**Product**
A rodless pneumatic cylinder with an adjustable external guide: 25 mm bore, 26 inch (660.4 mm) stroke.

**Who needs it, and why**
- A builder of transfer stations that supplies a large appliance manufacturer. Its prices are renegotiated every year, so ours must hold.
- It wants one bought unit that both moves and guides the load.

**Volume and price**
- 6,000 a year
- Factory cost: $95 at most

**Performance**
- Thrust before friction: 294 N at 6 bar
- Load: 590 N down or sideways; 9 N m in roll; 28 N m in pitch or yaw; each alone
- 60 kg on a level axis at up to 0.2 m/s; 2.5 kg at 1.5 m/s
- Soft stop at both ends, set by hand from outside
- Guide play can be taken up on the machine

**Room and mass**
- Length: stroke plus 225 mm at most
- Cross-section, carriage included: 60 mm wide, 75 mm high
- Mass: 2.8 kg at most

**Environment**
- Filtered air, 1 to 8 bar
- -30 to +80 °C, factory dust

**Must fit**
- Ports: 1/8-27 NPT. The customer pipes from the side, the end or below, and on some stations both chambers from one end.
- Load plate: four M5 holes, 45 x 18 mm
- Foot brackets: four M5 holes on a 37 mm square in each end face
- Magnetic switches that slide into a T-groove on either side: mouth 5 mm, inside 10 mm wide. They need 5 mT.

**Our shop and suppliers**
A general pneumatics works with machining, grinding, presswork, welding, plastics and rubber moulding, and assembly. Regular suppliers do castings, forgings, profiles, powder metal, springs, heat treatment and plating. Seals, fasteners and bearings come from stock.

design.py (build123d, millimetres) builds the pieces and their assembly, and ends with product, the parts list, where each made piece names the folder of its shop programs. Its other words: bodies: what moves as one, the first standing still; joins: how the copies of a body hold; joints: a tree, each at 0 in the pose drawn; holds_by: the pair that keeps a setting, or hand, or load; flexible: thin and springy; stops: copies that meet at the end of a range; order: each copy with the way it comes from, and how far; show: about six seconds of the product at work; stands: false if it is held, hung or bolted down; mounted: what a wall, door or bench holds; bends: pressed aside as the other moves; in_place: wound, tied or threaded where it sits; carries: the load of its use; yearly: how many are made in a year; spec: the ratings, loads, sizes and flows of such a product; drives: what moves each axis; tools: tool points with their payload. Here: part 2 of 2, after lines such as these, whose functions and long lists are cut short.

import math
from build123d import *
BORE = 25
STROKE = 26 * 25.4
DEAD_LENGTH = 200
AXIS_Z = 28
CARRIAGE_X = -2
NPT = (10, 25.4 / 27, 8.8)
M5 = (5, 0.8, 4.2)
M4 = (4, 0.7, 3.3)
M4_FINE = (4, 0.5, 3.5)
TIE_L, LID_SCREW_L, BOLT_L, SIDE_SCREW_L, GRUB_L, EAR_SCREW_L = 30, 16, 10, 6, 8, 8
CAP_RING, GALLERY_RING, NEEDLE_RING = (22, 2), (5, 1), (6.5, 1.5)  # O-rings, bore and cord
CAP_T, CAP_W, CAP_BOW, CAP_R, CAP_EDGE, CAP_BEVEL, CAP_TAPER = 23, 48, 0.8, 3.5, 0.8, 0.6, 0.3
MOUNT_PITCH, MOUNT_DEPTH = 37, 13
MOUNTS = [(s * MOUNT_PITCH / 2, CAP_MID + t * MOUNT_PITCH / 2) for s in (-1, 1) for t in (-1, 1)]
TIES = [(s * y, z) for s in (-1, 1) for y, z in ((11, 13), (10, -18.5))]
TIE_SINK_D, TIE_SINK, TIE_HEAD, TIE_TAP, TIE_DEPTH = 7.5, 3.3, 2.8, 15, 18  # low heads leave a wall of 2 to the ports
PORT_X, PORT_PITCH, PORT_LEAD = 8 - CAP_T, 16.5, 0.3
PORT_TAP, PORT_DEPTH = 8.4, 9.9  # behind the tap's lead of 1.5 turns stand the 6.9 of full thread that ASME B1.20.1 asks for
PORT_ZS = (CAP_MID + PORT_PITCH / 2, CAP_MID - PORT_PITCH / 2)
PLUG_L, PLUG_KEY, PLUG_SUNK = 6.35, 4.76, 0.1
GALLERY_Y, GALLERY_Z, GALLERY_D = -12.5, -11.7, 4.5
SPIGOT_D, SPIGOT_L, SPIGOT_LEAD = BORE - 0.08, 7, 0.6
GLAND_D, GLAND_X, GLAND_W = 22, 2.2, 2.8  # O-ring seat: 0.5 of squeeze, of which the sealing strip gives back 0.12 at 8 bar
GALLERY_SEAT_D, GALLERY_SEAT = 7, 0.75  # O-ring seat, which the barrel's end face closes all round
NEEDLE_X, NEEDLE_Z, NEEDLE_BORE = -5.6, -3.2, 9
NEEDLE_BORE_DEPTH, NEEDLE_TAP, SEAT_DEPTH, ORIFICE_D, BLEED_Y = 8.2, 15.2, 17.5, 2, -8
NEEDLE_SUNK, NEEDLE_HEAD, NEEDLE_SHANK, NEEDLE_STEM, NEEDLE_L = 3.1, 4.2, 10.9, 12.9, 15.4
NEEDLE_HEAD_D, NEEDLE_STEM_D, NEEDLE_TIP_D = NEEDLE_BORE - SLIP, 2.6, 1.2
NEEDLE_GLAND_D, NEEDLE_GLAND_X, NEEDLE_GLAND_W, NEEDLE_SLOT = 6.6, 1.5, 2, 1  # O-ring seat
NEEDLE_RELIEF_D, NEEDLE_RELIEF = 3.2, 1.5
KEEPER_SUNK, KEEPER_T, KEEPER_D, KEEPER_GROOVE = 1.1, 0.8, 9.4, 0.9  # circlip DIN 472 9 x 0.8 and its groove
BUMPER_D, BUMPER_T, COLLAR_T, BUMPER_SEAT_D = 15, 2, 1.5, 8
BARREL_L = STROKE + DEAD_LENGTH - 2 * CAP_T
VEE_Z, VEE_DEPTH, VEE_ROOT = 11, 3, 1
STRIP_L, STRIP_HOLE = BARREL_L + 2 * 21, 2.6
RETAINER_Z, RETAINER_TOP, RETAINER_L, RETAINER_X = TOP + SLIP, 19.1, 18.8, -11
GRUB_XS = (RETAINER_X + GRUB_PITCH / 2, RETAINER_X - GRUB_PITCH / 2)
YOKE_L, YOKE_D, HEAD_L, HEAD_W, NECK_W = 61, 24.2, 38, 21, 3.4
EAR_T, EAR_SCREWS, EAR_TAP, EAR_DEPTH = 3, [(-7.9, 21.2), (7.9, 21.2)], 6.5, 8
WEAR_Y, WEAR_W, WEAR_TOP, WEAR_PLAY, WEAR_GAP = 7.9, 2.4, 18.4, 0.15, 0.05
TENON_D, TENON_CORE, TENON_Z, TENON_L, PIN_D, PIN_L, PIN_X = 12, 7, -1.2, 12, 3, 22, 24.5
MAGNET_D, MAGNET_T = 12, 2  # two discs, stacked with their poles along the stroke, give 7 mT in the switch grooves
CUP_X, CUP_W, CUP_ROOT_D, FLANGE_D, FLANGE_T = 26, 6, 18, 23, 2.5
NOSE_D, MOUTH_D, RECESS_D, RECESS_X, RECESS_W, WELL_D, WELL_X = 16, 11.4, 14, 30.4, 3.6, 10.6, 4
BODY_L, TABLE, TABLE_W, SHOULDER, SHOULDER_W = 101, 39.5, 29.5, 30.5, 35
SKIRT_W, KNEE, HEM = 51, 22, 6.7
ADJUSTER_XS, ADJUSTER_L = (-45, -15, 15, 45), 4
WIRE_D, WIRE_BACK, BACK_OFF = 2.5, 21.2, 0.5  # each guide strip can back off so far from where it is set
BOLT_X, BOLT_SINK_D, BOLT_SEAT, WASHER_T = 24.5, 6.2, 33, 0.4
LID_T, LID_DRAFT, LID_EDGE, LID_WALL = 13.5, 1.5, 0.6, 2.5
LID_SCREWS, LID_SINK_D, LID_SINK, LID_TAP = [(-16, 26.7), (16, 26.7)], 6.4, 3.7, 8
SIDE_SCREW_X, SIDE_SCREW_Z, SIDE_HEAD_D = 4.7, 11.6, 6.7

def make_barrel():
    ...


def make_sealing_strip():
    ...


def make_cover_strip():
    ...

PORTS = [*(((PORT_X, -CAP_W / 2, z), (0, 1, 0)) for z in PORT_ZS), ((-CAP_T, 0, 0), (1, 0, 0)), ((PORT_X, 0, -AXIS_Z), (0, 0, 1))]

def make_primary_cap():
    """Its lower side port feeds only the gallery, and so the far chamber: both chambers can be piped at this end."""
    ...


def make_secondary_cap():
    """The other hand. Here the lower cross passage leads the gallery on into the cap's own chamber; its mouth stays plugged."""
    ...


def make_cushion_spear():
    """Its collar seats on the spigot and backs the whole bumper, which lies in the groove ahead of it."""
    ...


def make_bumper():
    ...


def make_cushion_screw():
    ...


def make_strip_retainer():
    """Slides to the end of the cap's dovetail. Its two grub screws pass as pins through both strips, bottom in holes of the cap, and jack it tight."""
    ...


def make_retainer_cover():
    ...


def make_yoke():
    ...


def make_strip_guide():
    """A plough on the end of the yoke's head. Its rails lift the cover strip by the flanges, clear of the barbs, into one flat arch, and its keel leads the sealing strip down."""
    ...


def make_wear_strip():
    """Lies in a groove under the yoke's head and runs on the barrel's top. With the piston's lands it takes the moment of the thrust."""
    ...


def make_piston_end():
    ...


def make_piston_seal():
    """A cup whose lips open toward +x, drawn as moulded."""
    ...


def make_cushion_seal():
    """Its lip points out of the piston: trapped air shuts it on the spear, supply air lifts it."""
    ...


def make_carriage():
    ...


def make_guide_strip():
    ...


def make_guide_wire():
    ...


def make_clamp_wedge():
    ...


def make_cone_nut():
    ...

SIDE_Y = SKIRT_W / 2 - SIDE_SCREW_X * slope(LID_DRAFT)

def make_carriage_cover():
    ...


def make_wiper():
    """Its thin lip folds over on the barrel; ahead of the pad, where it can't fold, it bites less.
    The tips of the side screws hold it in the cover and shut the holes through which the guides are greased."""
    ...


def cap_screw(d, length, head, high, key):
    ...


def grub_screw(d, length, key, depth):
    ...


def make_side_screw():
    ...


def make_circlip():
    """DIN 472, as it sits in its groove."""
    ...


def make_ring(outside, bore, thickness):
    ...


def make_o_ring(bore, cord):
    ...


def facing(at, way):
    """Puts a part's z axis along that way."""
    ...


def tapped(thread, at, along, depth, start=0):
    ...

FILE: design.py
def cap_threads(hand):
    threads = [*(tapped(NPT, at, along, PORT_TAP) for at, along in PORTS), *(tapped(M5, (-CAP_T, y, z), (1, 0, 0), MOUNT_DEPTH) for y, z in MOUNTS),
               tapped(M4_FINE, (NEEDLE_X, -CAP_W / 2, NEEDLE_Z), (0, 1, 0), NEEDLE_TAP, NEEDLE_BORE_DEPTH)]
    return [{**t, "from": [hand * t["from"][0], *t["from"][1:]], "to": [hand * t["to"][0], *t["to"][1:]]} for t in threads]


if __name__ == "__main__":
    axis = Pos(0, 0, AXIS_Z)
    slide = axis * Pos(CARRIAGE_X, 0, 0)
    ways = [Rot(0, 0, 180), Rot(0, 0, 0)]
    caps = [axis * Pos(-BARREL_L / 2, 0, 0), axis * Pos(BARREL_L / 2, 0, 0) * Rot(0, 0, 180)]
    ends = [slide * way * Pos(YOKE_L / 2, 0, 0) for way in ways]
    heads = [slide * way * Pos(HEAD_L / 2, 0, 0) for way in ways]
    lids = [slide * way * Pos(BODY_L / 2, 0, 0) for way in ways]
    bolts = [slide * way * Pos(BOLT_X, 0, 0) for way in ways]
    along_x = Rot(0, 90, 0)
    needles = [axis * Pos(s * (BARREL_L / 2 - NEEDLE_X), -CAP_W / 2, NEEDLE_Z) * Rot(0, 0, 90) for s in (-1, 1)]
    plugs = [axis * facing((s * (BARREL_L / 2 - x - u * PLUG_SUNK), y + v * PLUG_SUNK, z + w * PLUG_SUNK), (s * u, -v, -w))
             for s in (-1, 1) for (x, y, z), (u, v, w) in PORTS[1:]]

    spear, bumper, needle = make_cushion_spear(), make_bumper(), make_cushion_screw()
    retainer, clip, plough = make_strip_retainer(), make_retainer_cover(), make_strip_guide()
    piston_end, cup, cushion_seal, wear_strip = make_piston_end(), make_piston_seal(), make_cushion_seal(), make_wear_strip()
    guide, wire, wedge, nut, lid, wiper = make_guide_strip(), make_guide_wire(), make_clamp_wedge(), make_cone_nut(), make_carriage_cover(), make_wiper()
    tie, bolt, lid_screw, side_screw = cap_screw(4, TIE_L, 7, TIE_HEAD, 2.5), cap_screw(3, BOLT_L, 5.5, 3, 2.5), cap_screw(3, LID_SCREW_L, 5.5, 3, 2.5), make_side_screw()
    adjuster, plug = grub_screw(4, ADJUSTER_L, 2, 1.6), grub_screw(NPT[0], PLUG_L, PLUG_KEY, 4)
    grub, ear_screw = grub_screw(2.5, GRUB_L, 1.3, 2), cap_screw(2.5, EAR_SCREW_L, 4.5, 2.5, 2)
    cap_ring, gallery_ring, needle_ring = make_o_ring(*CAP_RING), make_o_ring(*GALLERY_RING), make_o_ring(*NEEDLE_RING)
    keeper, washer = make_circlip(), make_ring(6, 3.2, WASHER_T)
    pin, magnet = make_ring(PIN_D, 0, PIN_L), make_ring(MAGNET_D, 0, MAGNET_T)

    assembly = Compound(children=[
        axis * make_barrel(),  # Barrel-1
        axis * make_sealing_strip(),  # Sealing strip-1
        axis * make_cover_strip(),  # Cover strip-1
        caps[0] * make_primary_cap(),  # Primary cap-1
        axis * Pos(BARREL_L / 2, 0, 0) * make_secondary_cap(),  # Secondary cap-1
        *[cap * facing((TIE_SINK - CAP_T, y, z), (-1, 0, 0)) * tie for cap in caps for y, z in TIES],  # Cap screw
        *[cap * Pos(GLAND_X + GLAND_W / 2, 0, 0) * along_x * cap_ring for cap in caps],  # Cap O-ring
        *[cap * Pos(-GALLERY_SEAT / 2, s * GALLERY_Y, GALLERY_Z) * along_x * gallery_ring for cap, s in zip(caps, (1, -1))],  # Gallery O-ring
        *[cap * Pos(SPIGOT_L, 0, 0) * spear for cap in caps],  # Cushion spear
        *[cap * Pos(SPIGOT_L + COLLAR_T, 0, 0) * bumper for cap in caps],  # Bumper
        *[place * Pos(NEEDLE_SUNK, 0, 0) * needle for place in needles],  # Cushion screw
        *[place * Pos(NEEDLE_SUNK + NEEDLE_GLAND_X + NEEDLE_GLAND_W / 2, 0, 0) * along_x * needle_ring for place in needles],  # Needle O-ring
        *[place * Pos(KEEPER_SUNK, 0, 0) * along_x * keeper for place in needles],  # Retaining ring
        *[place * plug for place in plugs],  # Port plug
        *[cap * Pos(RETAINER_X, 0, 0) * retainer for cap in caps],  # Strip retainer
        *[cap * Pos(GRUB_XS[0], 0, RETAINER_TOP) * grub for cap in caps],  # Cover strip screw
        *[cap * Pos(GRUB_XS[1], 0, RETAINER_TOP) * grub for cap in caps],  # Sealing strip screw
        *[cap * clip for cap in caps],  # Retainer cover
        slide * make_yoke(),  # Yoke-1
        *[slide * way * Pos(0, WEAR_Y, 0) * wear_strip for way in ways],  # Wear strip
        *[head * plough for head in heads],  # Strip guide
        *[head * facing((EAR_T, y, z), (1, 0, 0)) * ear_screw for head in heads for y, z in EAR_SCREWS],  # Strip guide screw
        *[slide * Pos(x, 0, TENON_Z) * along_x * magnet for x in (-MAGNET_T, 0)],  # Magnet
        *[end * piston_end for end in ends],  # Piston end
        *[slide * way * facing((PIN_X, -PIN_L / 2, TENON_Z), (0, 1, 0)) * pin for way in ways],  # Piston pin
        *[end * Pos(CUP_X, 0, 0) * cup for end in ends],  # Piston seal
        *[end * Pos(RECESS_X, 0, 0) * cushion_seal for end in ends],  # Cushion seal
        slide * make_carriage(),  # Carriage-1
        *[slide * way * Pos(0, 0, VEE_Z) * guide for way in ways],  # Guide strip
        *[slide * way * Pos(0, WIRE_BACK - WIRE_D / 2, VEE_Z) * wire for way in ways],  # Guide wire
        *[slide * way * facing((x, WIRE_BACK + ADJUSTER_L, VEE_Z), (0, 1, 0)) * adjuster for way in ways for x in ADJUSTER_XS],  # Adjuster
        *[place * wedge for place in bolts],  # Clamp wedge
        *[place * nut for place in bolts],  # Cone nut
        *[place * Pos(0, 0, BOLT_SEAT) * washer for place in bolts],  # Wave washer
        *[place * Pos(0, 0, BOLT_SEAT + WASHER_T) * bolt for place in bolts],  # Coupling bolt
        *[place * lid for place in lids],  # Carriage cover
        *[place * wiper for place in lids],  # Wiper
        *[place * facing((LID_T - LID_SINK, y, z), (1, 0, 0)) * lid_screw for place in lids for y, z in LID_SCREWS],  # Cover screw
        *[place * facing((SIDE_SCREW_X, s * SIDE_Y, SIDE_SCREW_Z), (0, s, 0)) * side_screw for place in lids for s in (-1, 1)],  # Side screw
    ])


def copies(name, count=2, first=1):
    return [f"{name}-{k}" for k in range(first, first + count)]


def put(names, way, travel):
    return {"put": [names] if isinstance(names, str) else names, "from": way, "travel": travel}


def cap_steps(k, name, s):
    """Fits out cap k, which goes to the end s."""
    inside, side = [-s, 0, 0], [0, -1, 0]
    return [
        {"group": f"needle {k}", "steps": [{"put": [f"Cushion screw-{k}"]}, put(f"Needle O-ring-{k}", [0, 1, 0], 15)]},
        {"group": f"cap {k}", "steps": [
            {"put": [name]}, put(f"Cushion spear-{k}", inside, 10), put(f"Bumper-{k}", inside, 38), put(f"Cap O-ring-{k}", inside, 40),
            put(f"Gallery O-ring-{k}", inside, 45), put(f"@needle {k}", side, 22), put(f"Retaining ring-{k}", side, 6),
            put(f"Port plug-{3 * k - 2}", side, 9), put(f"Port plug-{3 * k - 1}", [s, 0, 0], 9), put(f"Port plug-{3 * k}", [0, 0, -1], 9)]},
        put(f"@cap {k}", [s, 0, 0], 65), put(copies("Cap screw", 4, 4 * k - 3), [s, 0, 0], 38), put(f"Strip retainer-{k}", [s, 0, 0], 25),
        put([f"Cover strip screw-{k}", f"Sealing strip screw-{k}"], [0, 0, 1], 12), put(f"Retainer cover-{k}", [0, 0, 1], 12)]


def lid_steps(k, s):
    return [
        {"group": f"cover {k}", "steps": [{"put": [f"Carriage cover-{k}"]}, put(f"Wiper-{k}", [-s, 0, 0], 10),
                                          put(f"Side screw-{2 * k - 1}", [0, -s, 0], 8), put(f"Side screw-{2 * k}", [0, s, 0], 8)]},
        put(f"@cover {k}", [s, 0, 0], BARREL_L / 2), put(copies("Cover screw", 2, 2 * k - 1), [s, 0, 0], 22)]


ENDS = ((1, -1), (2, 1))
ANODISED, CAST, STEEL = "anodised aluminium", "#8d8a8b cast aluminium", "zinc steel"
PISTON = ["Yoke-1", *copies("Strip guide screw", 4),
          *(c for name in ("Wear strip", "Strip guide", "Magnet", "Piston end", "Piston pin", "Piston seal", "Cushion seal") for c in copies(name))]
SADDLE = ["Carriage-1", *copies("Adjuster", 8), *copies("Cover screw", 4), *copies("Side screw", 4),
          *(c for name in ("Guide strip", "Guide wire", "Clamp wedge", "Cone nut", "Wave washer", "Coupling bolt", "Carriage cover", "Wiper") for c in copies(name))]
LOW_END, HIGH_END = -STROKE / 2 - CARRIAGE_X, STROKE / 2 - CARRIAGE_X
AREA = math.pi * BORE**2 / 4
CAPS = {1: "Primary cap-1", 2: "Secondary cap-1"}
NEEDLE_SHUT = SEAT_DEPTH - NEEDLE_SUNK - NEEDLE_STEM - (NEEDLE_L - NEEDLE_STEM) * (NEEDLE_STEM_D - ORIFICE_D) / (NEEDLE_STEM_D - NEEDLE_TIP_D)
NEEDLE_RANGE = [round(360 * travel / M4_FINE[1]) for travel in (KEEPER_SUNK + KEEPER_T - NEEDLE_SUNK, NEEDLE_SHUT)]


def in_cap(s, x, y, z):
    """A point of the cap at the end s, in the product's frame."""
    return [s * (BARREL_L / 2 - x), y, AXIS_Z + z]


def air(port, chamber):
    return {"of": "air", "bar": 8, "in": port, "out": in_cap(chamber, 100, 0, 0), "bore": 4}


product = {
    "name": "Rodless pneumatic cylinder, 25 mm bore, 26 inch stroke",
    "yearly": 6000,
    "pieces": {
        "Barrel": {"folder": "barrel", "material": "aluminium 6063-T6", "finish": ANODISED},
        # The sealing strip is 95 Shore A; the grade doesn't say so
        "Sealing strip": {"folder": "sealing_strip", "material": "TPU", "finish": "#a01828 plastic"},
        "Cover strip": {"folder": "cover_strip", "material": "PA6", "finish": "#b0202f plastic", "flexible": True},
        "Primary cap": {"folder": "primary_cap", "material": "aluminium A380", "finish": CAST, "threads": cap_threads(1)},
        "Secondary cap": {"folder": "secondary_cap", "material": "aluminium A380", "finish": CAST, "threads": cap_threads(-1)},
        "Cushion spear": {"folder": "cushion_spear", "material": "aluminium 6061-T6", "finish": "aluminium"},
        "Bumper": {"folder": "bumper", "material": "TPU", "finish": "#d8b040 plastic"},
        "Cushion screw": {"folder": "cushion_screw", "material": "brass C360", "finish": "#262220 brass",
                          "threads": [{**tapped(M4_FINE, (0, 0, 0), (1, 0, 0), NEEDLE_SHANK, NEEDLE_HEAD + NEEDLE_RELIEF), "male": True}]},
        "Strip retainer": {"folder": "strip_retainer", "material": "zinc", "finish": "zinc"},
        "Retainer cover": {"folder": "retainer_cover", "material": "PA6", "finish": "#c01a2c plastic"},
        "Yoke": {"folder": "yoke", "material": "aluminium 6063-T6", "finish": ANODISED},
        "Wear strip": {"folder": "wear_strip", "material": "acetal (POM)", "finish": "white plastic"},
        "Strip guide": {"folder": "strip_guide", "material": "acetal (POM)", "finish": "white plastic"},
        "Piston end": {"folder": "piston_end", "material": "acetal (POM)", "finish": "white plastic"},
        "Piston seal": {"folder": "piston_seal", "material": "TPU", "finish": "#2a6fb0 plastic"},
        # The nitrile, here and in the O-rings, is a low-temperature grade; the name doesn't say so
        "Cushion seal": {"folder": "cushion_seal", "material": "rubber NBR", "finish": "black rubber"},
        "Carriage": {"folder": "carriage", "material": "aluminium 6063-T6", "finish": ANODISED},
        "Guide strip": {"folder": "guide_strip", "material": "HDPE", "finish": "black plastic"},
        # The wire is hard drawn, over 830 MPa at yield; the grade doesn't say so
        "Guide wire": {"folder": "guide_wire", "material": "stainless steel 304", "finish": "stainless steel"},
        "Clamp wedge": {"folder": "clamp_wedge", "material": "sintered steel", "finish": STEEL},
        "Cone nut": {"folder": "cone_nut", "material": "sintered steel", "finish": STEEL},
        "Carriage cover": {"folder": "carriage_cover", "material": "aluminium A380", "finish": CAST},
        "Wiper": {"folder": "wiper", "material": "TPU", "finish": "black plastic"},
        "Cap screw": {"bought": f"low head socket cap screw DIN 7984, M4 x {TIE_L}", "material": "steel", "finish": STEEL, "grams": 3.3,
                      "threads": [{**tapped(M4, (0, 0, 0), (0, 0, -1), TIE_L), "male": True}]},
        "Strip guide screw": {"bought": f"ISO4762 M2.5x{EAR_SCREW_L}", "finish": STEEL},
        "Cover screw": {"bought": f"ISO4762 M3x{LID_SCREW_L}", "finish": STEEL},
        "Coupling bolt": {"bought": f"ISO4762 M3x{BOLT_L}", "finish": STEEL},
        "Side screw": {"bought": f"ISO10642 M3x{SIDE_SCREW_L}", "finish": STEEL},
        "Adjuster": {"bought": f"ISO4026 M4x{ADJUSTER_L}", "finish": STEEL},
        "Cover strip screw": {"bought": f"ISO4026 M2.5x{GRUB_L}"},
        "Sealing strip screw": {"bought": f"ISO4026 M2.5x{GRUB_L}"},
        "Piston pin": {"bought": f"ISO2338 {PIN_D}x{PIN_L}"},
        "Magnet": {"bought": f"MAGNET {MAGNET_D}x{MAGNET_T}"},
        "Cap O-ring": {"bought": "ORING {}x{}".format(*CAP_RING), "material": "rubber NBR"},
        "Gallery O-ring": {"bought": "ORING {}x{}".format(*GALLERY_RING), "material": "rubber NBR"},
        "Needle O-ring": {"bought": "ORING {}x{}".format(*NEEDLE_RING), "material": "rubber NBR"},
        # The curved washers are drawn flat, as the coupling bolts press them
        "Wave washer": {"bought": "spring washer DIN 137 A, 3.2 x 6 x 0.4", "material": "spring steel", "finish": STEEL, "grams": 0.06},
        "Retaining ring": {"bought": "internal circlip DIN 472, 9 x 0.8", "material": "spring steel", "finish": "blackened steel", "grams": 0.15, "flexible": True},
        # The plugs taper 1:16 and are drawn parallel
        "Port plug": {"bought": "flush hex socket pipe plug 1/8-27 NPT, with sealant", "material": "steel", "finish": STEEL, "grams": 3.4,
                      "threads": [{**tapped(NPT, (0, 0, 0), (0, 0, -1), PLUG_L), "male": True}]},
    },
    "bodies": {"frame": ["Barrel-1"], "carriage": PISTON + SADDLE, **{f"needle {k}": [f"Cushion screw-{k}", f"Needle O-ring-{k}"] for k in CAPS}},
    "joins": [j for k, cap in CAPS.items() for j in (
        [f"Cushion spear-{k}", cap, "press"], [f"Bumper-{k}", f"Cushion spear-{k}", "press"], [f"Retaining ring-{k}", cap, "snap"],
        [f"Retainer cover-{k}", f"Strip retainer-{k}", "press"], [f"Retainer cover-{k}", cap, "snap"], [f"Piston pin-{k}", "Yoke-1", "press"],
        [f"Magnet-{k}", "Yoke-1", "glue"])] + [["Cover strip-1", "Sealing strip-1", "snap"]],
    "joints": [{"name": "stroke", "type": "slide", "on": "frame", "moves": "carriage", "at": [CARRIAGE_X, 0, AXIS_Z], "axis": [1, 0, 0], "range": [LOW_END, HIGH_END]},
               *({"name": f"cushion {k}", "type": "screw", "on": "frame", "moves": f"needle {k}", "at": in_cap(s, NEEDLE_X, -CAP_W / 2, NEEDLE_Z), "axis": [0, 1, 0],
                  "pitch": M4_FINE[1], "range": NEEDLE_RANGE, "holds_by": [f"Needle O-ring-{k}", CAPS[k]]} for k, s in ENDS)],
    "stops": [{"joint": "stroke", "at": LOW_END, "between": ["Piston end-1", "Bumper-1"]}, {"joint": "stroke", "at": HIGH_END, "between": ["Piston end-2", "Bumper-2"]},
              *({"joint": f"cushion {k}", "at": at, "between": [f"Cushion screw-{k}", other]} for k in CAPS for at, other in zip(NEEDLE_RANGE, (f"Retaining ring-{k}", CAPS[k])))],
    # The strip guides lead both strips through the yoke, and their bends travel with it; drawn straight, they overlap these three
    "bends": [[strip, other] for strip in ("Sealing strip-1", "Cover strip-1") for other in ("Yoke-1", *copies("Strip guide"))],
    # Air at 1 to 8 bar comes from a valve outside the product; there are no electrics. The machine's builder guards the gaps between carriage and caps.
    # Rated is the thrust at 6 bar and peak that at 8, both before some 40 N of friction in seals and wipers
    "drives": [{"joint": "stroke", "by": ["Barrel-1", "Piston end-1"], "rated": int(0.6 * AREA), "peak": int(0.8 * AREA), "speed": 1500, "brake": False}],
    # The payload holds on a level axis at up to 0.2 m/s; upright, after friction, 6 bar lifts 18 kg and 8 bar 25
    "tools": [{"on": "Carriage-1", "at": [CARRIAGE_X, 0, AXIS_Z + TABLE], "payload_kg": 60}],
    "carries": [{"on": ["Carriage-1"], "newtons": 590}],
    "mounted": ["Primary cap-1", "Secondary cap-1"],
    "stands": False,
    "order": [
        {"put": ["Barrel-1"]},
        *({"group": f"piston end {k}", "steps": [{"put": [f"Piston end-{k}"]}, put(f"Piston seal-{k}", [s, 0, 0], 12), put(f"Cushion seal-{k}", [s, 0, 0], 8)]} for k, s in ENDS),
        {"group": "piston", "steps": [
            {"put": ["Yoke-1"]}, *(put(magnet, [1, 0, 0], 35) for magnet in copies("Magnet")), put(copies("Wear strip"), [1, 0, 0], 52),
            *(step for k, s in ENDS for step in (
                put(f"Strip guide-{k}", [s, 0, 0], 15), put(copies("Strip guide screw", 2, 2 * k - 1), [s, 0, 0], 18),
                put(f"@piston end {k}", [s, 0, 0], 15), put(f"Piston pin-{k}", [0, -1, 0], 25))),
            {"put": ["Sealing strip-1"], "in_place": "threaded"}]},
        # The sealing strip's end goes into the greased bore first, and the piston follows
        put("@piston", [1, 0, 0], STRIP_L),
        {"put": ["Cover strip-1"], "in_place": "threaded"},
        # Wedges and nuts are greased, and drawn up only until the spring washers lie flat: the tongue can still slip up and down between them
        {"group": "saddle", "steps": [{"put": ["Carriage-1"]}, put(copies("Wave washer"), [0, 0, 1], 9), put(copies("Coupling bolt"), [0, 0, 1], 19),
                                      put(copies("Clamp wedge"), [0, 0, -1], 28), put(copies("Cone nut"), [0, 0, -1], 28)]},
        put("@saddle", [0, 0, 1], 30),
        put(copies("Guide strip"), [1, 0, 0], BARREL_L / 2 + BODY_L / 2), put(copies("Guide wire"), [1, 0, 0], BARREL_L / 2 + BODY_L / 2),
        # The adjusters are set for no play with air in the barrel, which spreads its V grooves a little
        put(copies("Adjuster", 4), [0, -1, 0], 6), put(copies("Adjuster", 4, 5), [0, 1, 0], 6),
        *lid_steps(1, -1), *lid_steps(2, 1),
        # The strips are pinned in the first cap, and pulled through the second until their holes lie under its screws
        *cap_steps(1, "Primary cap-1", -1), *cap_steps(2, "Secondary cap-1", 1)],
    "show": [{"move": {"stroke": HIGH_END}, "seconds": 1.2}, {"move": {"stroke": LOW_END}, "seconds": 1.8},
             {"move": {"stroke": HIGH_END}, "seconds": 1.8}, {"move": {"stroke": 0}, "seconds": 1.2}],
    "spec": {"size": [STROKE + DEAD_LENGTH, SKIRT_W, AXIS_Z + TABLE], "grams": 2300,
             "mates": [[cap, "1/8 NPT"] for cap in CAPS.values()] + [["Carriage-1", "M5"]],
             "loads": [{"in": "Barrel-1", "bar": 8}, {"on": "Carriage-1", "newtons": 590, "way": [0, 1, 0], "at": [CARRIAGE_X, 0, AXIS_Z + VEE_Z]},
                       {"on": "Carriage-1", "newtons": round(9000 / TABLE), "way": [0, 1, 0], "at": [CARRIAGE_X, 0, AXIS_Z + TABLE]}],  # 9 N m of roll
             # Both upper side ports, both bottom ports, and the primary cap's lower side port through the gallery
             "flows": [*(air(in_cap(s, *port), s) for k, s in ENDS for port in ((PORT_X, 2 - CAP_W / 2, PORT_ZS[0]), (PORT_X, 0, PORT_DEPTH - AXIS_Z))),
                       air(in_cap(-1, PORT_X, PORT_DEPTH - CAP_W / 2, PORT_ZS[1]), 1)]},
}
